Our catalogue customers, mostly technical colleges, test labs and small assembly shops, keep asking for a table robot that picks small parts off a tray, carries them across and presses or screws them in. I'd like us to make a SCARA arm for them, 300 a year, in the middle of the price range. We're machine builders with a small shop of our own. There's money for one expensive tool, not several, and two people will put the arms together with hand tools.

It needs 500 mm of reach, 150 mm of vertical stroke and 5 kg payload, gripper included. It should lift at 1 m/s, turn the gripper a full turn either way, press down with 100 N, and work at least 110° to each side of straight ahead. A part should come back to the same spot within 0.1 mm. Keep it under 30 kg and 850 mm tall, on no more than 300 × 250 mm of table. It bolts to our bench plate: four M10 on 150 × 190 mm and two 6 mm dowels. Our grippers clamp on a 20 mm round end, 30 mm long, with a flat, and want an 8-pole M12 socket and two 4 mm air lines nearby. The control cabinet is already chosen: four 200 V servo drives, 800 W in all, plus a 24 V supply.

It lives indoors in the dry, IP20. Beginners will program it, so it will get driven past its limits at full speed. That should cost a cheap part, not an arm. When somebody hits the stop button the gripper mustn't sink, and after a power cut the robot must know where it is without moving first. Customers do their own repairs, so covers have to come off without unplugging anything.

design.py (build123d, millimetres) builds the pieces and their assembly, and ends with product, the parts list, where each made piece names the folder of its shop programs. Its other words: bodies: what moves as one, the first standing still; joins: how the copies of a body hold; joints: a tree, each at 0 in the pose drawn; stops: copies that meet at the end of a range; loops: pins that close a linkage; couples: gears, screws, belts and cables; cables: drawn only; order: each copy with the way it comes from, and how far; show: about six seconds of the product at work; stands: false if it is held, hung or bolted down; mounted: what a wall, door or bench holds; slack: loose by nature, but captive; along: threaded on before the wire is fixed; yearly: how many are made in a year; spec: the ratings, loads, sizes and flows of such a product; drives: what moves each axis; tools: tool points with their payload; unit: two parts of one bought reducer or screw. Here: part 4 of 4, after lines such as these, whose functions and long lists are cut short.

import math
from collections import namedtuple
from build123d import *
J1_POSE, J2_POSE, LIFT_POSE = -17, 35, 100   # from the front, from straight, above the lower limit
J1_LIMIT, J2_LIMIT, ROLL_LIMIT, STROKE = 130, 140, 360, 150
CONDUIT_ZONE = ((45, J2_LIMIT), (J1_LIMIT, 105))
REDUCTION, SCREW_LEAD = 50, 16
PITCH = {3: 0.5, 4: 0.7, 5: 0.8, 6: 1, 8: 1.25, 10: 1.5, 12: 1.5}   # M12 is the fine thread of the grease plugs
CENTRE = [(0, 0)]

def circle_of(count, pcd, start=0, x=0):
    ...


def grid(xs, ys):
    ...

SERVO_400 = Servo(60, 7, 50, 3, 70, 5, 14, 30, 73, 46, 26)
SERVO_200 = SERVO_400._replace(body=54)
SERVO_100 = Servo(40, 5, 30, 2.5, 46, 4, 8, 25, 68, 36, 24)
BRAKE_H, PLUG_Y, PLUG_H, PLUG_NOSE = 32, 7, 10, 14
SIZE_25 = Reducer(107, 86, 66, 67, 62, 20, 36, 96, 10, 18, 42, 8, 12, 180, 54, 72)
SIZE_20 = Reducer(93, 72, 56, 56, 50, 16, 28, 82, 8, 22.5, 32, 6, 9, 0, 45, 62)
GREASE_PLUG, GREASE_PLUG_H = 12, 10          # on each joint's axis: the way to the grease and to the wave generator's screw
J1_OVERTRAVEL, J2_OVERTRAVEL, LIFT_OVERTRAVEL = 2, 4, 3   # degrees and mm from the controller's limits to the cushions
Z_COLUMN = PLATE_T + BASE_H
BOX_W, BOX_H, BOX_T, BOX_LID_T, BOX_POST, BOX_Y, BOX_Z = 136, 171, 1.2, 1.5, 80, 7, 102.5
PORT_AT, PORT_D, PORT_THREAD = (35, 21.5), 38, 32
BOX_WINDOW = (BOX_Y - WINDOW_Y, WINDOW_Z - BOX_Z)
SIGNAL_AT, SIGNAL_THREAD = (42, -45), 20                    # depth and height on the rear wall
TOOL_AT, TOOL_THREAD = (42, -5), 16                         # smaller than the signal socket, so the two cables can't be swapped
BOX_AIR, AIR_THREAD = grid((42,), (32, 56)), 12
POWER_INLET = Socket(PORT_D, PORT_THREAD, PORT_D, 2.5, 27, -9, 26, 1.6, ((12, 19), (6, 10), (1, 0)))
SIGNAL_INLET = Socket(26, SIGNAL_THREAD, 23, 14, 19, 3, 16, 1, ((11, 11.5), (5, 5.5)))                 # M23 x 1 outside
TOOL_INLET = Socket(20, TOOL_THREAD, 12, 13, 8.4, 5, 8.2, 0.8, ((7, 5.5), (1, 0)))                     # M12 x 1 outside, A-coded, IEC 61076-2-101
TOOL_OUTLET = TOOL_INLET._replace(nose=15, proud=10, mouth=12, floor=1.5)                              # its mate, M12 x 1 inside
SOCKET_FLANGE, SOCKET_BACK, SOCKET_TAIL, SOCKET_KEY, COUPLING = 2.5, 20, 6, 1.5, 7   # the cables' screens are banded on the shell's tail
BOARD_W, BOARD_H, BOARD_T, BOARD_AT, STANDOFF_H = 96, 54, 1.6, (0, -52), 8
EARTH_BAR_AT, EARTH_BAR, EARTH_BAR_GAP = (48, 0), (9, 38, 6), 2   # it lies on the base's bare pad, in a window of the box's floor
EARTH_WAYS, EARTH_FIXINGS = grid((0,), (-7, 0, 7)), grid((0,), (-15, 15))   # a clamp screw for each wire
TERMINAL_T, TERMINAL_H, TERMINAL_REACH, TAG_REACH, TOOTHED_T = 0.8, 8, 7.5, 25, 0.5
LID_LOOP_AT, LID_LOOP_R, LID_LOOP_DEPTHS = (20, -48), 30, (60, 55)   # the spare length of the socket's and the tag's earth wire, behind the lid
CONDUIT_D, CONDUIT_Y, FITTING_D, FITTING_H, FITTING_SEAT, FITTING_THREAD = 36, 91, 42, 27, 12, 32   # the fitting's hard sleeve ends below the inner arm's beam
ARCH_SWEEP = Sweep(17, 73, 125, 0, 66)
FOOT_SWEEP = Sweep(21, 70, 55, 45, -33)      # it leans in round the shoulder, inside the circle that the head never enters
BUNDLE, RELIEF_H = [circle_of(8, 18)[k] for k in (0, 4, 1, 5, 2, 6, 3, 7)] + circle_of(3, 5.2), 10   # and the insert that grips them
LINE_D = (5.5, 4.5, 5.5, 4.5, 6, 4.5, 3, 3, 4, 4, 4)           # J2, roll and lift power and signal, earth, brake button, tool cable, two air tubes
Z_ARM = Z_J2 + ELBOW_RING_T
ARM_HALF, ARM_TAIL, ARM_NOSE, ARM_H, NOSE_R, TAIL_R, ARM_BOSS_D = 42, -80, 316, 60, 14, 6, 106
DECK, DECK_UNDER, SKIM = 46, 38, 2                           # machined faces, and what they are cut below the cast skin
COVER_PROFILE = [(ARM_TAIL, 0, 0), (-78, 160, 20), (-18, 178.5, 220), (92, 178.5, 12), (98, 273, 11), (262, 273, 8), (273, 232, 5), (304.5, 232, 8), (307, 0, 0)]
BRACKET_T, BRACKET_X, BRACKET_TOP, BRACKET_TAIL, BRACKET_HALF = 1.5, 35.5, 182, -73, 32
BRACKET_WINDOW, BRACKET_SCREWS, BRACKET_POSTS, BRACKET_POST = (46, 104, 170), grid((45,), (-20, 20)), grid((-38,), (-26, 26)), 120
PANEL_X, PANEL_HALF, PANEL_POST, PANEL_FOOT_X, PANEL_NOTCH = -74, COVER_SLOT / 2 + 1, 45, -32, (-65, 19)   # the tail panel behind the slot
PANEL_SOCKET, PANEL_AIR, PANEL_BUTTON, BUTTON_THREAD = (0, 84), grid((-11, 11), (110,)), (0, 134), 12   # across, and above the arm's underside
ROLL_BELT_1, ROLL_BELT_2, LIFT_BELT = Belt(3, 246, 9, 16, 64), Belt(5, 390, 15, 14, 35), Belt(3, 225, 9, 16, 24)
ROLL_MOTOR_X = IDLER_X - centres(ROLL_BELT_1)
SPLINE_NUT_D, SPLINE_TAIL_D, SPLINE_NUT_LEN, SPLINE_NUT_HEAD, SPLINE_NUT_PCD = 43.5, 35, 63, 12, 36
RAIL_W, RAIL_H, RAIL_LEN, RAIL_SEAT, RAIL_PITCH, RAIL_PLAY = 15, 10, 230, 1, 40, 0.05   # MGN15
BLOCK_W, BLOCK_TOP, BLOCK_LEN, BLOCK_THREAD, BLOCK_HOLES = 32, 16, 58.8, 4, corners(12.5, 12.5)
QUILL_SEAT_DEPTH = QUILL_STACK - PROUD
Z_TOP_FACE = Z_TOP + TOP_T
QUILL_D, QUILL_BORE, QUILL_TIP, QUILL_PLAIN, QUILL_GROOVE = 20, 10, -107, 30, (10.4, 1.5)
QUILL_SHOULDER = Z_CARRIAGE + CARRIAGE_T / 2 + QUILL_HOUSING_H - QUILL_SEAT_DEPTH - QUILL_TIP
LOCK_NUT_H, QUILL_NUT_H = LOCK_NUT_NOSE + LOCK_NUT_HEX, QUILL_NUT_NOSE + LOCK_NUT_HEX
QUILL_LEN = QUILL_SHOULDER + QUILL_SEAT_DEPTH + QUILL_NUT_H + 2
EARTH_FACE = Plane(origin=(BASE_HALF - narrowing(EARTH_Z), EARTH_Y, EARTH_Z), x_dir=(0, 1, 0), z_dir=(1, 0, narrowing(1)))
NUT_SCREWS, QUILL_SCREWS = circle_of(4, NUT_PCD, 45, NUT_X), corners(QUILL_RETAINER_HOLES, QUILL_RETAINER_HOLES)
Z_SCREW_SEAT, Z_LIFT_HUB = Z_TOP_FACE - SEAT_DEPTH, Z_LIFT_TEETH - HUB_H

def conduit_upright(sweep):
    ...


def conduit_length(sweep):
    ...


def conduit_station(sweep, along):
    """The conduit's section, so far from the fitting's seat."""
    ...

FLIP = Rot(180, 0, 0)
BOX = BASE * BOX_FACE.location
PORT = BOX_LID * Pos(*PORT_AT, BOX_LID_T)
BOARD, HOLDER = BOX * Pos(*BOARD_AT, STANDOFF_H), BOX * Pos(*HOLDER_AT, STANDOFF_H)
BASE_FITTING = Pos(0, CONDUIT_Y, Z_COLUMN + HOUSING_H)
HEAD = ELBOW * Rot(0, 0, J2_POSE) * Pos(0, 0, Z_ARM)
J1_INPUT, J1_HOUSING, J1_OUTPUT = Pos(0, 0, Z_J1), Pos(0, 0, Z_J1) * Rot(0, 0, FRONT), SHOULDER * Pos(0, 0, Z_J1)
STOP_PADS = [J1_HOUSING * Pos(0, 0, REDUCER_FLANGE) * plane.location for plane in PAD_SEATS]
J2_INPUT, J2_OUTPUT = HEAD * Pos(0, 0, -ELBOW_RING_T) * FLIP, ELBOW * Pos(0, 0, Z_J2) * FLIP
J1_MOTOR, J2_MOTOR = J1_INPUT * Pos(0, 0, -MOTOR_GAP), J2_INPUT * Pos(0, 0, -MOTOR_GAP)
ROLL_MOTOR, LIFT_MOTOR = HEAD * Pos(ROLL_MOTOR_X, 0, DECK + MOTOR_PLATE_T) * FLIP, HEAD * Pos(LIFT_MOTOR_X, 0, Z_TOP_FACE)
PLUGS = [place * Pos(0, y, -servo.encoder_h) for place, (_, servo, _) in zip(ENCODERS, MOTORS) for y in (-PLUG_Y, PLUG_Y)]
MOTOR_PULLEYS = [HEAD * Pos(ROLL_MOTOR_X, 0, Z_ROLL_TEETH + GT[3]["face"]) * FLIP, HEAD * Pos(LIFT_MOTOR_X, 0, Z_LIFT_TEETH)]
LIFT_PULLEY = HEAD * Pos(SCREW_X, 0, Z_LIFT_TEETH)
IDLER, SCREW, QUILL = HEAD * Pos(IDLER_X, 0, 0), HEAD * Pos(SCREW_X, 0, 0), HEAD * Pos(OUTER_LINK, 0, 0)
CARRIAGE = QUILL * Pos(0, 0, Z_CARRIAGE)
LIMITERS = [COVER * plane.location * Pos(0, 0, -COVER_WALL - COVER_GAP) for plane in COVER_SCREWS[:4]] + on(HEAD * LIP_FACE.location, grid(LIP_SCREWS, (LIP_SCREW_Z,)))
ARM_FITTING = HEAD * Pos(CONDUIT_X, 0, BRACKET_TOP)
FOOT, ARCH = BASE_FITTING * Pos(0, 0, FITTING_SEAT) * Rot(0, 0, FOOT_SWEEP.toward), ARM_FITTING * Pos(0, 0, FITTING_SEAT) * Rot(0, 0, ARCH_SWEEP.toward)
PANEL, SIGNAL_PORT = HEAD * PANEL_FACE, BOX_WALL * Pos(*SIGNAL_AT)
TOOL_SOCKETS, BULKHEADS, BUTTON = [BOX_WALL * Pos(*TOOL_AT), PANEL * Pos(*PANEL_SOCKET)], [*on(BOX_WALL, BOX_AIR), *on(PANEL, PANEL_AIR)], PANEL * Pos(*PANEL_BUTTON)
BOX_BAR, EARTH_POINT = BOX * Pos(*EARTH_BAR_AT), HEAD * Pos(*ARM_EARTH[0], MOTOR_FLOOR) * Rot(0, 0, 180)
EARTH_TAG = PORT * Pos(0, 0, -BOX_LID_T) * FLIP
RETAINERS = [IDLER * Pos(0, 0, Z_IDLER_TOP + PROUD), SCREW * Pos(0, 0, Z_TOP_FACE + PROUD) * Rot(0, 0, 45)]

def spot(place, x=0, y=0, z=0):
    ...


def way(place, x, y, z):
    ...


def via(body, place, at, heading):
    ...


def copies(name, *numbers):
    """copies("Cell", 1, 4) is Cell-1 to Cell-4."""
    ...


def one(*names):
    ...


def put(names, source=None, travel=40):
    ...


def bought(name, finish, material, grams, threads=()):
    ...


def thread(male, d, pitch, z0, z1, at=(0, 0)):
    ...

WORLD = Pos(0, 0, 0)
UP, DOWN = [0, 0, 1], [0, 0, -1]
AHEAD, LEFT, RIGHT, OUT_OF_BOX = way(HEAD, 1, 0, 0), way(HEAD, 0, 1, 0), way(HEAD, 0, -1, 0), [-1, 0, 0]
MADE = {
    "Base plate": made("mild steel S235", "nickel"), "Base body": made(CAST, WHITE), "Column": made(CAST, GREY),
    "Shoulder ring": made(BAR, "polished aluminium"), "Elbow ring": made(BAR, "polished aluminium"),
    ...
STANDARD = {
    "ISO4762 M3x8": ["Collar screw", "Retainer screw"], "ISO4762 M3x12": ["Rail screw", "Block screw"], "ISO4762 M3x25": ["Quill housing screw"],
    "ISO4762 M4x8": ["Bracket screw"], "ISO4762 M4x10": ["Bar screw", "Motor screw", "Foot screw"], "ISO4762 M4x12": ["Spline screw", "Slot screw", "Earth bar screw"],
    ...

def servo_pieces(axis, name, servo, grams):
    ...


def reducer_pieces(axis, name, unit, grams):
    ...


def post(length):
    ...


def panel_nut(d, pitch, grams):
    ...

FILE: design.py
def coupling(male, socket):
    return thread(male, socket.nose if male else socket.mouth, 1, socket.proud, socket.proud - COUPLING)


def shell_piece(name, socket, pitch, finish, material, grams, *couplings):
    return bought(name, finish, material, grams, [thread(True, socket.panel, pitch, 0, SOCKET_TAIL - SOCKET_BACK), *couplings])


def belt_piece(belt, grams):
    return bought(f"timing belt {belt.length}-{belt.pitch}GT-{belt.width}", "black rubber", "rubber CR", grams)


LIFT_SERVO = "AC servo motor 100 W 200 V 0.32 N m, 6000 rpm at most, with 24 V 0.32 N m holding brake and absolute encoder"
SPLINE_UNIT, SCREW_UNIT = f"rotary ball spline LTR20A x {QUILL_LEN:g}, hollow, with support bearing", "ball screw 1616 x 284 with flanged nut"
RAIL_UNIT = f"linear guide MGN15H x {RAIL_LEN}"
SCREW_PAIR, QUILL_PAIR = "angular contact ball bearing 7000 DF, matched pair, light preload", "angular contact ball bearing 7903 DF, matched pair, light preload"
TOOL_PINS, TOOL_SOCKET = [f"M12 A-coded panel socket, {gender}, 8 poles, 30 V 2 A, with coupling thread" for gender in ("male", "female")]
POWER_SOCKET = "recessed circular power socket, male, 19 poles with leading earth, 250 V 13 A, keyed, bayonet lock, screening shell"
SIGNAL_SOCKET = "M23 circular signal socket, male, 16 poles, 60 V 3 A, keyed, with coupling thread and screening shell"
WIPER_UNIT, FITTING_UNIT = "metal-cased wiper seal 20 x 28 x 5/7", "swivel fitting M32 x 1.5 for corrugated conduit, with rubber cuff and slit strain-relief insert"
BOUGHT = {
    **servo_pieces("J1", "AC servo motor 400 W 200 V 1.27 N m with oil seal and absolute encoder", SERVO_400, (700, 330, 70)),
    **servo_pieces("J2", "AC servo motor 200 W 200 V 0.64 N m with oil seal and absolute encoder", SERVO_200, (500, 230, 70)),

    **servo_pieces("Roll", "AC servo motor 100 W 200 V 0.32 N m with absolute encoder", SERVO_100, (280, 110, 40)),
    **servo_pieces("Lift", LIFT_SERVO, SERVO_100, (280, 130, 40)), "Lift brake": bought(LIFT_SERVO, "blackened steel", "steel", 190),
    **reducer_pieces("J1", "strain wave reducer size 25, 50:1, with crossed roller bearing and lip seal", SIZE_25, (860, 440, 200)),
    **reducer_pieces("J2", "strain wave reducer size 20, 50:1, with crossed roller bearing and lip seal", SIZE_20, (580, 260, 140)),
    "Generator key": bought("parallel key DIN 6885 A 5 x 5 x 12", "steel", "steel", 2), "Idler key": bought("parallel key DIN 6885 A 3 x 3 x 16", "steel", "steel", 1),
    "Quill": bought(SPLINE_UNIT, "chrome", "steel", 570, [thread(True, 17, 1, QUILL_SHOULDER + QUILL_SEAT_DEPTH, QUILL_LEN)]),
    "Spline bearing": bought(SPLINE_UNIT, "steel", "steel", 230),
    "Spline nut": bought(SPLINE_UNIT, "steel", "steel", 380, [thread(False, 5, 0.8, 0, 8, at) for at in circle_of(6, SPLINE_NUT_PCD)]),
    "Ball screw": bought(SCREW_UNIT, "steel", "steel", 375, [thread(True, 10, 1, Z_TOP_FACE, Z_LIFT_HUB)]), "Ball nut": bought(SCREW_UNIT, "steel", "steel", 200),
    "Screw bearing inner": bought(SCREW_PAIR, "steel", "steel", 7), "Screw bearing outer": bought(SCREW_PAIR, "steel", "steel", 12),
    "Quill bearing inner": bought(QUILL_PAIR, "steel", "steel", 6), "Quill bearing outer": bought(QUILL_PAIR, "steel", "steel", 11),
    "Rail": bought(RAIL_UNIT, "steel", "steel", 244), "Rail block": bought(RAIL_UNIT, "steel", "steel", 92,
                                                                           [thread(False, 3, 0.5, BLOCK_TOP, BLOCK_TOP - BLOCK_THREAD, at) for at in BLOCK_HOLES]),
    "First roll belt": belt_piece(ROLL_BELT_1, 6), "Second roll belt": belt_piece(ROLL_BELT_2, 22), "Lift belt": belt_piece(LIFT_BELT, 6),
    "Lock nut": bought("self-locking bearing nut M10 x 1", "blackened steel", "steel", 9, [thread(False, 10, 1, 0, LOCK_NUT_H)]),
    "Quill lock nut": bought("self-locking bearing nut M17 x 1", "blackened steel", "steel", 17, [thread(False, 17, 1, 0, QUILL_NUT_H)]),
    "Quill wiper": bought(WIPER_UNIT, "grey rubber", "rubber NBR", 1), "Wiper case": bought(WIPER_UNIT, "steel", "steel", 3),
    "Bumper": bought("urethane bumper 12 x 17 with M4 stud, 90 Shore A", "orange rubber", "TPU", 3, [thread(True, 4, 0.7, 0, -6)]),
    "Elbow buffer": bought("urethane buffer ring 40 x 16 x 18, 90 Shore A", "black rubber", "TPU", 23),
    "Cover limiter": bought("flanged compression limiter for M4, 7 x 3.2, knurled", "nickel", "brass", 0.8),
    "Grease plug": bought("taper plug DIN 906 M12 x 1.5", "zinc steel", "steel", 7, [thread(True, GREASE_PLUG, PITCH[GREASE_PLUG], 0, -GREASE_PLUG_H)]),
    "Box post": post(BOX_POST), "Bracket post": post(BRACKET_POST), "Panel post": post(PANEL_POST),
    "Power socket": {**shell_piece(POWER_SOCKET, POWER_INLET, 1.5, "black plastic", "aluminium", 14), "inside": "nickel"},
    "Power insert": bought(POWER_SOCKET, "#9a9bb8 plastic", "PBT", 25), "Power socket nut": panel_nut(PORT_THREAD, 1.5, 13),
    "Signal socket": shell_piece(SIGNAL_SOCKET, SIGNAL_INLET, 1, "nickel", "zinc", 40, coupling(True, SIGNAL_INLET)),
    "Signal insert": bought(SIGNAL_SOCKET, "black plastic", "PBT", 10), "Signal socket nut": panel_nut(SIGNAL_THREAD, 1, 8),
    "Tool inlet": shell_piece(TOOL_PINS, TOOL_INLET, 1.5, "nickel", "zinc", 20, coupling(True, TOOL_INLET)), "Tool inlet insert": bought(TOOL_PINS, "black plastic", "PBT", 4),
    "Tool socket": shell_piece(TOOL_SOCKET, TOOL_OUTLET, 1.5, "nickel", "zinc", 20, coupling(False, TOOL_OUTLET)),
    "Tool insert": bought(TOOL_SOCKET, "black plastic", "PBT", 4), "Tool socket nut": panel_nut(TOOL_THREAD, 1.5, 5),
    "Brake button": bought("push button M12, momentary, 24 V 1 A", "black plastic", "PA6", 5, [thread(True, BUTTON_THREAD, 1, 0, -18)]), "Button nut": panel_nut(BUTTON_THREAD, 1, 3),
    "Air bulkhead": bought("push-in bulkhead union for 4 mm tube", "nickel", "brass", 18, [thread(True, AIR_THREAD, 1, 0, -16)]), "Bulkhead nut": panel_nut(AIR_THREAD, 1, 3),
    "Grommet": bought("cable grommet for a 40 mm hole", "black rubber", "rubber CR", 3), "Edge strip": bought("grommet strip for 1.5 mm sheet", "black rubber", "rubber EPDM", 2),
    "Earth lug": bought("angled ring terminal M4 for 1.5 mm2", "tin", "copper", 1), "Earth tag": bought("earth tag for an M32 socket", "tin", "brass", 3),
    "Earth bar": bought("earth terminal bar 9 x 6, three screw ways for 2.5 mm2", "brass", "brass", 16),
    "Earth washer": bought("toothed lock washer DIN 6798 A 4.3", "stainless steel", "stainless steel", 0.2),
    "Cell holder": bought("holder for four AA cells, with a twin lead for each", "black plastic", "PP", 20),
    "Conduit fitting": bought(FITTING_UNIT, "black plastic", "PA6", 13, [thread(True, FITTING_THREAD, 1.5, 0, -11)]),
    "Fitting sleeve": bought(FITTING_UNIT, "black plastic", "PA6", 12), "Fitting cuff": bought(FITTING_UNIT, "black rubber", "rubber NBR", 3),
    "Relief insert": bought(FITTING_UNIT, "black rubber", "rubber NBR", 4), "Fitting nut": panel_nut(FITTING_THREAD, 1.5, 13),
    "Conduit arch": bought("corrugated conduit, 36 outside", "black plastic", "PA6", 30), "Conduit foot": bought("corrugated conduit, 36 outside, lower end", "black plastic", "PA6", 22),
    "Motor plug": bought("keyed right-angle servo power plug with latch and screen contact, 250 V 10 A", "black plastic", "PBT", 5),
    "Encoder plug": bought("keyed right-angle encoder plug with latch and screening shell, 30 V 1 A", "nickel", "PBT", 4),
}

# ---------------------------------------------------------------- harness
# Supply rails, all from the controller's cabinet, which also holds the fuses, the four drives and the two-channel stop circuit.
# The stop button opens the drives' contactor and drops the brake's 24 V.
#   200 V three-phase, power socket: J1 2.8 A (8.4 peak), J2 1.6 A (4.8), lift and roll 1.1 A (3.3); one screened cable each, 4 x 0.5 mm2, to the motor's plug
#   24 V 0.3 A, power socket: lift brake, on two more cores of the lift motor's cable
#   5 V 0.5 A and four data pairs, signal socket: through the encoder board, one screened cable of twisted pairs to each encoder's plug
#   5 V 10 mA, two more poles of the signal socket: the brake button on the tail panel; while it is held, the controller feeds the brake with the drives off
#   3.6 V 0.2 mA, four lithium cells: each through a diode of its own, then the board's fuse and resistor, in each encoder's cable
#   24 V 1 A, tool inlet on the box: tool cable to the tool socket on the tail panel; two 4 mm air tubes go with it, from bulkhead to bulkhead
#   earth, power socket, 1.5 mm2: one wire to the earth bar on the base; from a way of its own there, one to the outer arm's lug and one to the lid's tag
# The power socket's 19 poles take one conductor each: twelve phases, four motor earths, two brake cores and the bar's earth.
# Screens: each motor cable's runs from the power socket's shell to its plug. Each encoder's runs from its plug's shell to the last pin of its header,
# through the board's screen frame and the inlet lead's screen to the signal socket's shell, and on to the drives; the frame is earthed by its four standoffs.
BOARD_PLUGS = grid((-30, -10, 10, 30), (17,))
BOARD_INPUT, BOARD_CELLS, BOARD_PLUG_H = (-12, -17), grid((7, 16, 25, 34), (-19,)), 10

# The conduit stands as a loop above both arms
FOOT_LENGTH, ARCH_LENGTH = conduit_length(FOOT_SWEEP), conduit_length(ARCH_SWEEP)
IN_FOOT = [("conduit foot", FOOT * conduit_station(FOOT_SWEEP, along)) for along in (conduit_upright(FOOT_SWEEP), FOOT_LENGTH - FOOT_SWEEP.run, FOOT_LENGTH)]
IN_ARCH = [("conduit arch", ARCH * conduit_station(ARCH_SWEEP, along) * FLIP) for along in (ARCH_LENGTH, (ARCH_LENGTH + conduit_upright(ARCH_SWEEP)) / 2, conduit_upright(ARCH_SWEEP))]
UNDER_ARCH = ("outer arm", ARCH * Pos(0, 0, -FITTING_SEAT - 13) * FLIP)


def through_window(k):
    u, v = (BUNDLE + circle_of(2, 29, 22.5))[k]
    return via("base", BOX, (BOX_WINDOW[0] + u, BOX_WINDOW[1] - v, -3), DOWN)


# The lines hang in a loop in the base, so that the box's lid comes off with its socket.
SLACK = [Plane(origin=at, x_dir=across, z_dir=heading).location for at, across, heading in
         (((-30, 6, 66), (0, -1, 0), DOWN), ((-18, 44, 32), DOWN, (0, 1, 0)), ((0, 80, 76), (1, 1, 0), UP))]


def to_head(k):
    """One line's way from the box, through the base's roof and the conduit, into the cover."""
    u, v = BUNDLE[k]
    return [through_window(k), *[via("base", place, (u, v, 0), UP) for place in SLACK],
            *[via("base", WORLD, (1.2 * u, 81.5 + 0.7 * v, Z_COLUMN + z), UP) for z in (-22, 6)], via("base", BASE_FITTING, (u, v, -14), UP),
            *[via(body, place, (u, v, 0), UP) for body, place in [*IN_FOOT, *IN_ARCH, UNDER_ARCH]]]


def from_power(k):
    return via("base", PORT, (*(circle_of(4, 17, 45) + CENTRE)[k], -SOCKET_BACK), DOWN)


def from_bar(k):
    """Out of a way of the earth bar, and round a bend toward the lid."""
    width, _, height = EARTH_BAR
    y = EARTH_WAYS[k][1]
    return [via("base", BOX_BAR, (0, y, height / 2), (-1, 0, 0)), via("base", BOX_BAR, (-width / 2 - 1, y, height / 2), (-1, 0, 0)),
            via("base", BOX_BAR, (-width / 2 - 12, y, height / 2 + 11), UP)]


def lid_loop(k):
    """From a way of the earth bar round a loop, so that the lid can be laid aside and an earth wire is the last to go taut."""
    centre = BOX * Pos(*LID_LOOP_AT, LID_LOOP_DEPTHS[k])
    return [via("base", centre * Rot(0, 0, turn), (LID_LOOP_R, 0, 0), (0, 1, 0)) for turn in (90, 180, 270, 360)]


def backward(points):
    return [[body, at, [-v for v in heading]] for body, at, heading in reversed(points)]


def from_board(k):
    x, y = BOARD_PLUGS[k]
    return [via("base", BOARD, (x, y, BOARD_T + BOARD_PLUG_H), UP), via("base", BOARD, (x / 2, y + 19, 31 + 5 * (k % 2)), (-x / 19, 1, 0))]


def into_plug(body, k):
    return via(body, PLUGS[k], (-PLUG_NOSE, 0, -PLUG_H / 2), (1, 0, 0))


def into_terminal(body, place, reach=TERMINAL_REACH):
    return via(body, place, (0, reach, TERMINAL_H), DOWN)


def to_j1(k):
    """With a loop that lets the motor be lifted out of the column and unplugged."""
    y = 7 * k - 22
    return [through_window(len(BUNDLE) + k), via("base", WORLD, (-32, y, 66), DOWN), via("base", WORLD, (-8, y, 42), (1, 0, 0)), via("base", WORLD, (16, y, 66), UP),
            via("base", PLUGS[k], (-PLUG_NOSE - 19, 0, -26), UP), into_plug("base", k)]


def through_bracket(y, z):
    return via("outer arm", HEAD, (BRACKET_X, y, z), (1, 0, 0))


def into_panel(place, depth, bend):
    """Down behind the tail panel, and round a bend into what is fitted there."""
    return [via("outer arm", place, (0, bend, -depth - bend), (0, -1, 0)), via("outer arm", place, (0, 0, -depth), UP)]


def cable(d, finish, *through):
    return {"d": d, "finish": finish, "through": list(through)}


OVER_WINDOW, BESIDE_SOCKET = (14, -8), (54, 10, 46)
POWER, SIGNAL, EARTH, AIR = "orange rubber", "grey rubber", "green rubber", "blue plastic"
CABLES = [
    cable(CONDUIT_D - 1, "black plastic", *[via(body, place, (0, 0, 0), UP) for body, place in (IN_FOOT[-1], IN_ARCH[0])]),
    cable(LINE_D[0], POWER, from_power(0), *to_j1(0)),
    cable(LINE_D[1], SIGNAL, *from_board(0), *to_j1(1)),
    cable(LINE_D[0], POWER, from_power(1), *to_head(0), into_plug("outer arm", 2)),
    cable(LINE_D[1], SIGNAL, *from_board(1), *to_head(1), into_plug("outer arm", 3)),
    cable(LINE_D[2], POWER, from_power(2), *to_head(2), through_bracket(7, 140), into_plug("outer arm", 4)),
    cable(LINE_D[3], SIGNAL, *from_board(2), *to_head(3), through_bracket(-7, 140), into_plug("outer arm", 5)),
    cable(LINE_D[4], POWER, from_power(3), *to_head(4), through_bracket(-6, 156), via("outer arm", HEAD, (ROLL_MOTOR_X - 6, -7, 164), (1, 0, 0)), into_plug("outer arm", 6)),
    cable(LINE_D[5], SIGNAL, *from_board(3), *to_head(5), through_bracket(6, 156), via("outer arm", HEAD, (ROLL_MOTOR_X - 4, 7, 164), (1, 0, 0)), into_plug("outer arm", 7)),
    cable(LINE_D[6], EARTH, from_power(4), via("base", BOX, BESIDE_SOCKET, (1, -1, 0)), *backward(from_bar(2) + lid_loop(0))),
    cable(LINE_D[6], EARTH, *from_bar(0), via("base", BOX, (*OVER_WINDOW, 29), (-1, 0, 0)), *to_head(6), via("outer arm", HEAD, (-47, -19, 115), DOWN),
          into_terminal("outer arm", EARTH_POINT)),
    cable(LINE_D[6], EARTH, *from_bar(1), *lid_loop(1), into_terminal("base", EARTH_TAG, TAG_REACH)),
    cable(LINE_D[7], SIGNAL, via("base", SIGNAL_PORT, (0, 4.5, -SOCKET_BACK), DOWN), *to_head(7), *into_panel(BUTTON, 18, 12)),
    cable(LINE_D[8], "black rubber", via("base", TOOL_SOCKETS[0], (0, 0, -SOCKET_BACK), DOWN), *to_head(8), *into_panel(TOOL_SOCKETS[1], SOCKET_BACK, 20)),
    *[cable(LINE_D[9 + k], AIR, via("base", BULKHEADS[k], (0, 0, -16), DOWN), *to_head(9 + k), *into_panel(BULKHEADS[2 + k], 16, 20)) for k in range(2)],
    cable(5.5, SIGNAL, via("base", SIGNAL_PORT, (0, -2, -SOCKET_BACK), DOWN), via("base", BOARD, (*BOARD_INPUT, BOARD_T + BOARD_PLUG_H), DOWN)),
    *[cable(2.4, "red rubber", via("base", HOLDER, (22 + 2.6 * k, -29, 6), (0, -1, 0)), via("base", BOARD, (35 + 2.6 * k, 16, 24), (0, -1, 0.3)),
            via("base", BOARD, (*at, BOARD_T + BOARD_PLUG_H), DOWN)) for k, at in enumerate(BOARD_CELLS)],   # the cells' twin leads
]


# ---------------------------------------------------------------- order of assembly
def servo_steps(axis, source, travel):
    return put(one(f"{axis} motor", f"{axis} rotor", f"{axis} encoder"), source, travel)


def gear_group(n, source):
    """A reducer comes with its wave generator apart: the output's dowel is pressed in on the bench, against an anvil in the empty cup."""
    return {"group": f"J{n} gear", "steps": [put(one(f"J{n} circular spline", f"J{n} flexspline")), put(copies("Output dowel", n), source)]}


def reducer_steps(n, source, screws):
    """Seal and dowel, the generator on the motor's shaft, the gear over it and its flange screws, then the output's seal."""
    axis = f"J{n}"
    return [put(one(f"{axis} flange seal") + copies("Ring dowel", n), source), put(one(f"{axis} wave generator"), source, 50),
            put(copies("Generator washer", n), source), put(copies("Generator screw", n), source, 50), put(f"@{axis} gear", source, 50),
            put(copies(f"{axis} flange screw", 1, screws), source, 60), put(copies("Output seal", n), source)]


def bearing_step(name, k):
    return put([f"{name} outer-{k}", f"{name} inner-{k}"], UP, 60)


def set_screw_steps(name, first, place):
    return [put(f"{name}-{first}", way(place, 1, 0, 0), 15), put(f"{name}-{first + 1}", way(place, 0, 1, 0), 15)]


def plug_step(n, source):
    return put([f"Motor plug-{n}", f"Encoder plug-{n}"], source)


def cap_steps(cap, screw, source):
    return [put(cap, source), put(f"Pulley cap screw-{screw}", source)]


def wound(name):
    """A roll belt is a closed loop: it is flexed over its large pulley's flange, then slid onto the small pulley before that has its cap; "wound" is."""
    return {"put": [name], "in_place": "wound"}


BEHIND = way(HEAD, -1, 0, 0)
ORDER = [
    {"group": "base", "steps": [put("Base body-1"), put(copies("Plate dowel", 1, 2), DOWN), put("Base plate-1", DOWN), put(copies("Plate screw", 1, 4), DOWN)]},
    put("@base"), put("Bonding screw-1", way(EARTH_FACE.location, 0, 0, 1)), put("Column dowel-1", UP), put("Column-1", UP), put(copies("Column screw", 1, 6), UP, 130),
    {"group": "J1 drive", "steps": [put("Shoulder ring-1"), put("Motor seal-1", DOWN), servo_steps("J1", DOWN, 50), put(copies("Servo screw", 1, 4), DOWN, 110), plug_step(1, DOWN)]},
    gear_group(1, UP), gear_group(2, DOWN),
    put("@J1 drive", UP, 150), put("Generator key-1", [1, 0, 0], 7), *reducer_steps(1, UP, 6),
    {"group": "shoulder stop", "steps": [put("Shoulder stop-1"), put("Stop dowel-1", DOWN)]},
    put("@shoulder stop", UP), put(copies("J1 stop screw", 1, 4), UP, 60), *[put(f"Stop pad-{k + 1}", way(place, 0, 0, 1)) for k, place in enumerate(STOP_PADS)],
    put("Inner arm-1", UP, 60), put(copies("J1 output screw", 1, 8) + one("Grease plug", "Stop pin"), UP, 60), put("Shoulder cap-1", UP), put(copies("Cap screw", 1, 4), UP),
    put("Elbow stop-1", UP), put("Elbow buffer-1", UP), put("Buffer washer-1", UP), put("J2 stop screw-1", UP, 70),
    {"group": "slide", "steps": [put("Upright-1"), put(one("Rail", "Rail block"), AHEAD), put(copies("Rail screw", 1, 3) + copies("Rail screw", 5, 6), AHEAD),
                                 {**put("Rail screw-4", AHEAD), "aside": {"Rail block-1": [0, 0, -1.5 * RAIL_PITCH]}}, put("Carriage-1", AHEAD),
                                 put(copies("Block screw", 1, 4), AHEAD, 120), put("Quill housing-1", UP), bearing_step("Quill bearing", 1), bearing_step("Quill bearing", 2),
                                 put("Quill retainer-1", UP), put(copies("Quill housing screw", 1, 4), UP),
                                 put(copies("Upright dowel", 1, 2), DOWN), put(copies("Upright dowel", 3, 4), UP)]},
    {"group": "top plate", "steps": [put("Top plate-1"), put(copies("Bumper", 3, 4), DOWN)]},
    {"group": "idler bearing", "steps": [put("Idler housing-1"), bearing_step("Bearing", 1), put(one("Inner spacer", "Outer spacer"), UP, 60), bearing_step("Bearing", 2),
                                         put("Bearing retainer-1", UP), put(copies("Retainer screw", 1, 4), UP)]},
    {"group": "idler", "steps": [put("Idler shaft-1"), put("Idler key-1", AHEAD), put("Idler pulley-1", UP, 90)]},
    {"group": "roll drive", "steps": [put("Motor plate-1"), servo_steps("Roll", UP, 40), put(copies("Motor washer", 1, 4), UP, 110), put(copies("Motor screw", 1, 4), UP, 110),
                                      put("Motor pulley-1", DOWN), *set_screw_steps("Motor set screw", 1, MOTOR_PULLEYS[0])]},
    {"group": "lift drive", "steps": [put("Motor plate-2"), put(one("Lift motor", "Lift rotor", "Lift brake", "Lift encoder"), DOWN),
                                      put(copies("Motor washer", 5, 8), DOWN, 140), put(copies("Motor screw", 5, 8), DOWN, 140), put("Motor pulley-2", UP),
                                      *set_screw_steps("Motor set screw", 3, MOTOR_PULLEYS[1]), plug_step(4, DOWN)]},
    {"group": "ball screw", "steps": [put(one("Ball screw", "Ball nut")), put(one("Foot bearing outer", "Foot bearing inner"), DOWN)]},
    {"group": "belt lid", "steps": [put("Belt lid-1"), put("Quill collar-1", DOWN), put(copies("Collar screw", 1, 3), DOWN), put(one("Wiper case", "Quill wiper"), DOWN)]},
    {"group": "tail panel", "steps": [put("Tail panel-1"), put(one("Tool socket", "Tool insert", "Brake button") + copies("Air bulkhead", 3, 4), BEHIND),
                                      put(["Tool socket nut-2", "Button nut-1"] + copies("Bulkhead nut", 3, 4), AHEAD)]},
    {"group": "cover bracket", "steps": [put("Cover bracket-1"), put(copies("Clinch nut", 1, 2), LEFT, 10), put(copies("Clinch nut", 3, 4), RIGHT, 10), put("Edge strip-1", AHEAD, 20)]},
    {"group": "head", "steps": [
        put("Outer arm-1"), *[put(f"Earth {name}-1", UP, 70) for name in ("washer", "lug", "screw")], servo_steps("J2", UP, 100), put(copies("Servo screw", 5, 8), UP, 100), plug_step(2, UP),
        put("Generator key-2", AHEAD, 10), put("Motor seal-2", DOWN), put("Elbow ring-1", DOWN), *reducer_steps(2, DOWN, 8),
        put(copies("Bumper", 1, 2), UP), put("@slide", UP, 60), put(copies("Upright screw", 1, 4), DOWN, 60),
        put(one("Quill", "Spline nut", "Spline bearing"), DOWN, 240), put("Quill lock nut-1", UP), put(copies("Spline screw", 1, 6), DOWN, 60),
        put("Quill pulley-1", DOWN, 140), put(copies("Pulley screw", 1, 6), DOWN),
        put("@idler bearing", UP, 280), put("@idler", DOWN, 100), put("Lock nut-1", UP), put("@roll drive", UP, 60),
        wound("First roll belt-1"), *cap_steps("Pulley cap-1", 1, DOWN), wound("Second roll belt-1"), *cap_steps("Idler cap-1", 3, DOWN),
        put(copies("Slot washer", 1, 4) + copies("Slot washer", 9, 12), UP, 240), put(copies("Slot screw", 1, 4) + copies("Idler screw", 1, 4), UP, 240), plug_step(3, UP),
        put("@ball screw", UP, 250), put("@top plate", UP, 90), put(copies("Top screw", 1, 4), UP),
        bearing_step("Screw bearing", 1), bearing_step("Screw bearing", 2), put("Bearing retainer-2", UP), put(copies("Retainer screw", 5, 8), UP), put("Lock nut-2", UP),
        # The nut's screws come in from the side, and are tightened through the top plate once the carriage has been run to the top
        *[{"put": [f"Nut screw-{k + 1}"], "path": [[0, 0, 25], [60 * v for v in (LEFT if y > 0 else RIGHT)]]} for k, (_, y) in enumerate(NUT_SCREWS)],
        put("Lift pulley-1", UP), *set_screw_steps("Lift set screw", 1, LIFT_PULLEY),
        put("@lift drive", UP, 170), put("Lift belt-1", UP), *cap_steps("Pulley cap-2", 2, UP), put(copies("Slot washer", 5, 8), UP), put(copies("Slot screw", 5, 8), UP),
        put("@belt lid", DOWN, 120), put(copies("Lid screw", 1, 6), DOWN),
        put(copies("Panel post", 1, 2), UP, 110), put("@tail panel", UP, 70), put(copies("Bracket post", 1, 2), UP, 140),
        put("@cover bracket", UP, 180), put(copies("Bracket screw", 1, 4), UP),
        put(["Conduit fitting-2", "Fitting sleeve-2", "Fitting cuff-2", "Relief insert-2"], UP),
        {"put": ["Fitting nut-2"], "path": [[0, 0, -15], [50 * v for v in AHEAD], [60 * v for v in LEFT]]}]},
    put("@head", UP, 60), put(copies("J2 output screw", 1, 8) + ["Grease plug-2"], DOWN, 60), put("Elbow cap-1", DOWN), put(copies("Cap screw", 5, 8), DOWN),
    {"group": "box", "steps": [put("Box-1"), put(copies("Standoff", 1, 6), [1, 0, 0]),
                               put(one("Signal socket", "Signal insert", "Tool inlet", "Tool inlet insert") + copies("Air bulkhead", 1, 2), [0, 1, 0]),
                               put(one("Signal socket nut", "Tool socket nut") + copies("Bulkhead nut", 1, 2), [0, -1, 0], 25)]},
    put("@box", OUT_OF_BOX), put(copies("Box post", 1, 4) + ["Grommet-1"], OUT_OF_BOX, 100), put(one("Encoder board", "Cell holder"), OUT_OF_BOX, 100),
    put(copies("Board screw", 1, 6), OUT_OF_BOX, 100), put(copies("Cell", 1, 4), OUT_OF_BOX, 100),
    put("Earth bar-1", OUT_OF_BOX, 100), put(copies("Earth washer", 2, 3), OUT_OF_BOX, 100), put(copies("Earth bar screw", 1, 2), OUT_OF_BOX, 100),
    {"group": "conduit bracket", "steps": [put("Conduit bracket-1"), put("Housing bar-1", [0, -1, 0]), put(copies("Bar screw", 1, 2), [0, 1, 0])]},
    put("@conduit bracket", [0, 1, 0], 70), *[{"put": [name], "path": [[0, 0, 20], [0, 60, 0]]} for name in copies("Foot screw", 1, 4)],
    put(one("Conduit fitting", "Fitting sleeve", "Fitting cuff", "Relief insert"), UP), {"put": ["Fitting nut-1"], "path": [[0, 0, -15], [0, 60, 0]]},
    put("Rear housing-1", [0, 1, 0], 80), put("Housing screw-1", [-1, 0, 0]), put("Housing screw-2", [1, 0, 0]),
    {"group": "box lid", "steps": [put("Box lid-1"), put(one("Power socket", "Power insert"), OUT_OF_BOX), put("Earth tag-1", [1, 0, 0]),
                                   put("Power socket nut-1", [1, 0, 0])]},
    put("@box lid", OUT_OF_BOX), put(copies("Box screw", 1, 4), OUT_OF_BOX),
    {"group": "cover", "steps": [put("Cover-1"), *[put(f"Cover limiter-{k + 1}", way(place, 0, 0, 1)) for k, place in enumerate(LIMITERS)]]},
    # The cover goes on and comes off with the lines plugged in and the conduit swung back into its slot
    put("@cover", UP, 280), *[put(f"Cover screw-{k + 1}", way(place, 0, 0, 1)) for k, place in enumerate(LIMITERS)],
    put(one("Conduit foot", "Conduit arch"), UP),
]


# shoulder, elbow, lift, roll, the arch as the conduit drags it round, seconds: pick a part, carry it across, screw it in, and come back
CYCLE = [(0, 0, -95, 0, 0, 0.7), (0, 0, 45, 0, 0, 0.7), (75, -85, 45, 90, 110, 1.5), (75, -85, -85, 90, 110, 0.6), (75, -85, -95, -270, 110, 0.8), (75, -85, 45, -270, 110, 0.7),
         (0, 0, 0, 0, 0, 1.5)]


def hinge(name, body, moves, place, limits=None):
    return {"name": name, "type": "hinge", "on": body, "moves": moves, "at": spot(place), "axis": UP, **({"range": limits} if limits else {})}


def joined(how, *pairs):
    return [[a, b, how] for first, b in pairs for a in ([first] if isinstance(first, str) else first)]


LIFT_STOPS = [-LIFT_POSE - LIFT_OVERTRAVEL, STROKE - LIFT_POSE + LIFT_OVERTRAVEL]   # bumper to bumper; the controller keeps to STROKE, clear of both

product = {
    "name": "Four-axis table SCARA with enclosed quill",
    "yearly": 300,
    "pieces": {**{name: {"folder": name.lower().replace(" ", "_"), **piece} for name, piece in MADE.items()},
               **{name: {"bought": size, **({"finish": "stainless steel"} if size.startswith("ISO7380") else {})} for size, names in STANDARD.items() for name in names},
               **BOUGHT},
    "bodies": {
        "base": one("Base plate", "Base body", "Column"),
        "J1 input": one("J1 rotor", "J1 wave generator", "Generator key", "Generator washer", "Generator screw"),
        "inner arm": one("Inner arm", "J1 flexspline", "J2 flexspline", "Shoulder cap", "Elbow cap", "Stop pin", "Elbow stop", "Elbow buffer", "Buffer washer", "J2 stop screw")
        + copies("J1 output screw", 1, 8) + copies("J2 output screw", 1, 8) + copies("Cap screw", 1, 8) + copies("Output dowel", 1, 2) + copies("Output seal", 1, 2)
        + copies("Grease plug", 1, 2),
        "outer arm": one("Outer arm", "Elbow ring", "J2 motor", "J2 encoder", "J2 circular spline", "J2 flange seal", "Belt lid", "Quill collar", "Quill wiper", "Wiper case", "Cover",
                         "Cover bracket", "Edge strip", "Tail panel", "Brake button", "Button nut", "Roll motor", "Roll encoder",
                         "Idler housing", "Outer spacer", "Spline bearing", "Lift motor", "Lift brake", "Lift encoder", "Upright", "Top plate", "Rail", "Foot bearing outer",
                         "First roll belt", "Second roll belt", "Lift belt")
        + [copy for row in [("J2 flange screw", 1, 8), ("Servo screw", 5, 8), ("Motor seal", 2), ("Ring dowel", 2), ("Lid screw", 1, 6),
                            ("Collar screw", 1, 3), ("Cover screw", 1, 6), ("Cover limiter", 1, 6),
                            ("Clinch nut", 1, 4), ("Panel post", 1, 2), ("Bracket post", 1, 2), ("Bracket screw", 1, 4), ("Idler screw", 1, 4), ("Spline screw", 1, 6),
                            ("Upright screw", 1, 4), ("Top screw", 1, 4), ("Upright dowel", 1, 4),
                            ("Rail screw", 1, 6), ("Bumper", 1, 4), ("Motor plate", 1, 2), ("Motor washer", 1, 8), ("Motor screw", 1, 8), ("Slot washer", 1, 12), ("Slot screw", 1, 8),
                            ("Bearing outer", 1, 2), ("Screw bearing outer", 1, 2), ("Bearing retainer", 1, 2),
                            ("Retainer screw", 1, 8), ("Conduit fitting", 2), ("Fitting nut", 2), ("Motor plug", 2, 4), ("Encoder plug", 2, 4),
                            ("Tool socket", 1), ("Tool insert", 1), ("Tool socket nut", 2), ("Air bulkhead", 3, 4), ("Bulkhead nut", 3, 4),
                            ("Relief insert", 2), ("Earth washer", 1), ("Earth lug", 1), ("Earth screw", 1)] for copy in copies(*row)],
        "J2 input": one("J2 rotor", "J2 wave generator") + ["Generator key-2", "Generator washer-2", "Generator screw-2"],
        "carriage": one("Carriage", "Rail block", "Ball nut", "Quill housing", "Quill retainer") + copies("Block screw", 1, 4) + copies("Nut screw", 1, 4)
        + copies("Quill bearing outer", 1, 2) + copies("Quill housing screw", 1, 4),
        "quill": one("Quill", "Quill lock nut") + copies("Quill bearing inner", 1, 2),
        "ball screw": one("Ball screw", "Foot bearing inner", "Lift pulley") + ["Lock nut-2"] + copies("Screw bearing inner", 1, 2) + copies("Lift set screw", 1, 2),
        "lift rotor": ["Lift rotor-1", "Motor pulley-2", "Pulley cap-2", "Pulley cap screw-2"] + copies("Motor set screw", 3, 4),
        "spline nut": one("Spline nut", "Quill pulley") + copies("Pulley screw", 1, 6),
        "idler": one("Idler shaft", "Idler pulley", "Idler key", "Idler cap", "Inner spacer", "Lock nut") + ["Pulley cap screw-3"] + copies("Bearing inner", 1, 2),
        "roll rotor": one("Roll rotor", "Motor pulley", "Pulley cap", "Pulley cap screw") + copies("Motor set screw", 1, 2),
        "conduit foot": ["Fitting sleeve-1", "Fitting cuff-1", "Conduit foot-1"],
        "conduit arch": ["Fitting sleeve-2", "Fitting cuff-2", "Conduit arch-1"],
    },
    # The dowels are m6 in H7 holes, driven in with retaining compound
    "joins": joined("press", (copies("Plate dowel", 1, 2) + ["Column dowel-1"], "Base body-1"), ("Ring dowel-1", "Column-1"), ("Ring dowel-2", "Outer arm-1"),
                   ("Output dowel-1", "J1 flexspline-1"), ("Output dowel-2", "J2 flexspline-1"), ("Stop dowel-1", "Shoulder stop-1"),
                   (copies("Upright dowel", 1, 4), "Upright-1"), ("Foot bearing inner-1", "Ball screw-1"), ("Wiper case-1", "Quill collar-1"),
                   (copies("Clinch nut", 1, 4), "Cover bracket-1"), (copies("Cover limiter", 1, 6), "Cover-1"), (copies("Standoff", 1, 6), "Box-1"))
    + joined("snap", (copies("Cell", 1, 4), "Cell holder-1"), ("Grommet-1", "Base body-1"), ("Edge strip-1", "Cover bracket-1"),
             ("Conduit foot-1", "Fitting sleeve-1"), ("Conduit arch-1", "Fitting sleeve-2"),
             *[([f"Motor plug-{k + 1}", f"Encoder plug-{k + 1}"], f"{axis} encoder-1") for k, axis in enumerate(("J1", "J2", "Roll", "Lift"))]),
    "joints": [   # the ranges of shoulder, elbow and roll are the controller's; the first two have their hard stops J1_OVERTRAVEL and J2_OVERTRAVEL beyond
        hinge("shoulder", "base", "inner arm", J1_INPUT, [-J1_LIMIT - J1_POSE, J1_LIMIT - J1_POSE]),
        {**hinge("elbow", "inner arm", "outer arm", J2_INPUT, [-J2_LIMIT - J2_POSE, J2_LIMIT - J2_POSE]),
         "controller_limits": [[{"shoulder": side * j1 - J1_POSE, "elbow": side * j2 - J2_POSE} for j1, j2 in CONDUIT_ZONE] for side in (-1, 1)]},
        {"name": "lift", "type": "slide", "on": "outer arm", "moves": "carriage", "at": spot(CARRIAGE), "axis": UP, "range": LIFT_STOPS},
        hinge("roll", "carriage", "quill", CARRIAGE, [-ROLL_LIMIT, ROLL_LIMIT]),
        hinge("shoulder input", "base", "J1 input", J1_MOTOR), hinge("elbow input", "outer arm", "J2 input", J2_MOTOR),
        hinge("ball screw", "outer arm", "ball screw", RETAINERS[1]), hinge("lift rotor", "outer arm", "lift rotor", LIFT_MOTOR),
        hinge("spline nut", "outer arm", "spline nut", QUILL * Pos(0, 0, DECK)), hinge("idler", "outer arm", "idler", RETAINERS[0]),
        hinge("roll rotor", "outer arm", "roll rotor", ROLL_MOTOR),
        {**hinge("foot swivel", "base", "conduit foot", BASE_FITTING * Pos(0, 0, 7.5)), "slack": True},
        {**hinge("arch swivel", "outer arm", "conduit arch", ARM_FITTING * Pos(0, 0, 7.5)), "slack": True},
    ],

    "stops": [{"joint": "lift", "at": at, "between": ["Carriage-1", bumper]} for at, bumper in zip(LIFT_STOPS, ("Bumper-1", "Bumper-3"))],
    "loops": [{"between": ["quill", "spline nut"], "type": "slot", "at": spot(QUILL, 0, QUILL_D / 2, DECK), "axis": LEFT, "along": UP}],   # the nut's balls in the quill's groove
    "couples": [
        {"follows": "shoulder input", "drive": "shoulder", "ratio": -REDUCTION, "between": one("J1 wave generator", "J1 flexspline"), "unit": True},
        {"follows": "elbow input", "drive": "elbow", "ratio": REDUCTION, "between": one("J2 wave generator", "J2 flexspline"), "unit": True},
        {"follows": "ball screw", "drive": "lift", "ratio": -360 / SCREW_LEAD, "between": one("Ball screw", "Ball nut"), "unit": True},
        {"follows": "lift rotor", "drive": "ball screw", "between": ["Motor pulley-2", "Lift pulley-1"], "belt": "Lift belt-1"},
        {"follows": "idler", "drive": "spline nut", "between": one("Idler pulley", "Quill pulley"), "belt": "Second roll belt-1"},
        {"follows": "roll rotor", "drive": "idler", "between": one("Motor pulley", "Idler pulley"), "belt": "First roll belt-1"},
    ],
    "drives": [
        {"joint": "shoulder", "by": one("J1 motor", "J1 rotor"), "rated": 50, "peak": 127, "speed": 450},
        {"joint": "elbow", "by": one("J2 motor", "J2 rotor"), "rated": 25, "peak": 73, "speed": 540},
        {"joint": "lift", "by": one("Lift motor", "Lift rotor"), "rated": 160, "peak": 475, "speed": 1000, "brake": True},
        {"joint": "roll", "by": one("Roll motor", "Roll rotor"), "rated": 3, "peak": 9, "speed": 1800},
    ],
    "tools": [{"on": "Quill-1", "at": spot(QUILL, 0, 0, QUILL_TIP), "payload_kg": 5}],
    "cables": CABLES,
    "order": ORDER,
    "show": [{"move": dict(zip(("shoulder", "elbow", "lift", "roll", "arch swivel"), pose)), "seconds": seconds} for *pose, seconds in CYCLE],
    "stands": False, "mounted": ["Base plate-1"],
    "spec": {"grams": 20000,
             "volts": 200, "watts": 800, "ip": 20,
             "mates": [["Signal socket-1", "M23x1"], ["Tool inlet-1", "M12x1"], ["Tool socket-1", "M12x1"]],   # the coupling nuts of the cables' plugs
             "size": [None, None, Z_ARM + ARM_H + COVER_PROFILE[4][1]], "loads": [{"on": "Quill-1", "newtons": 100, "way": UP, "at": spot(QUILL, 0, 0, QUILL_TIP)}]},
}
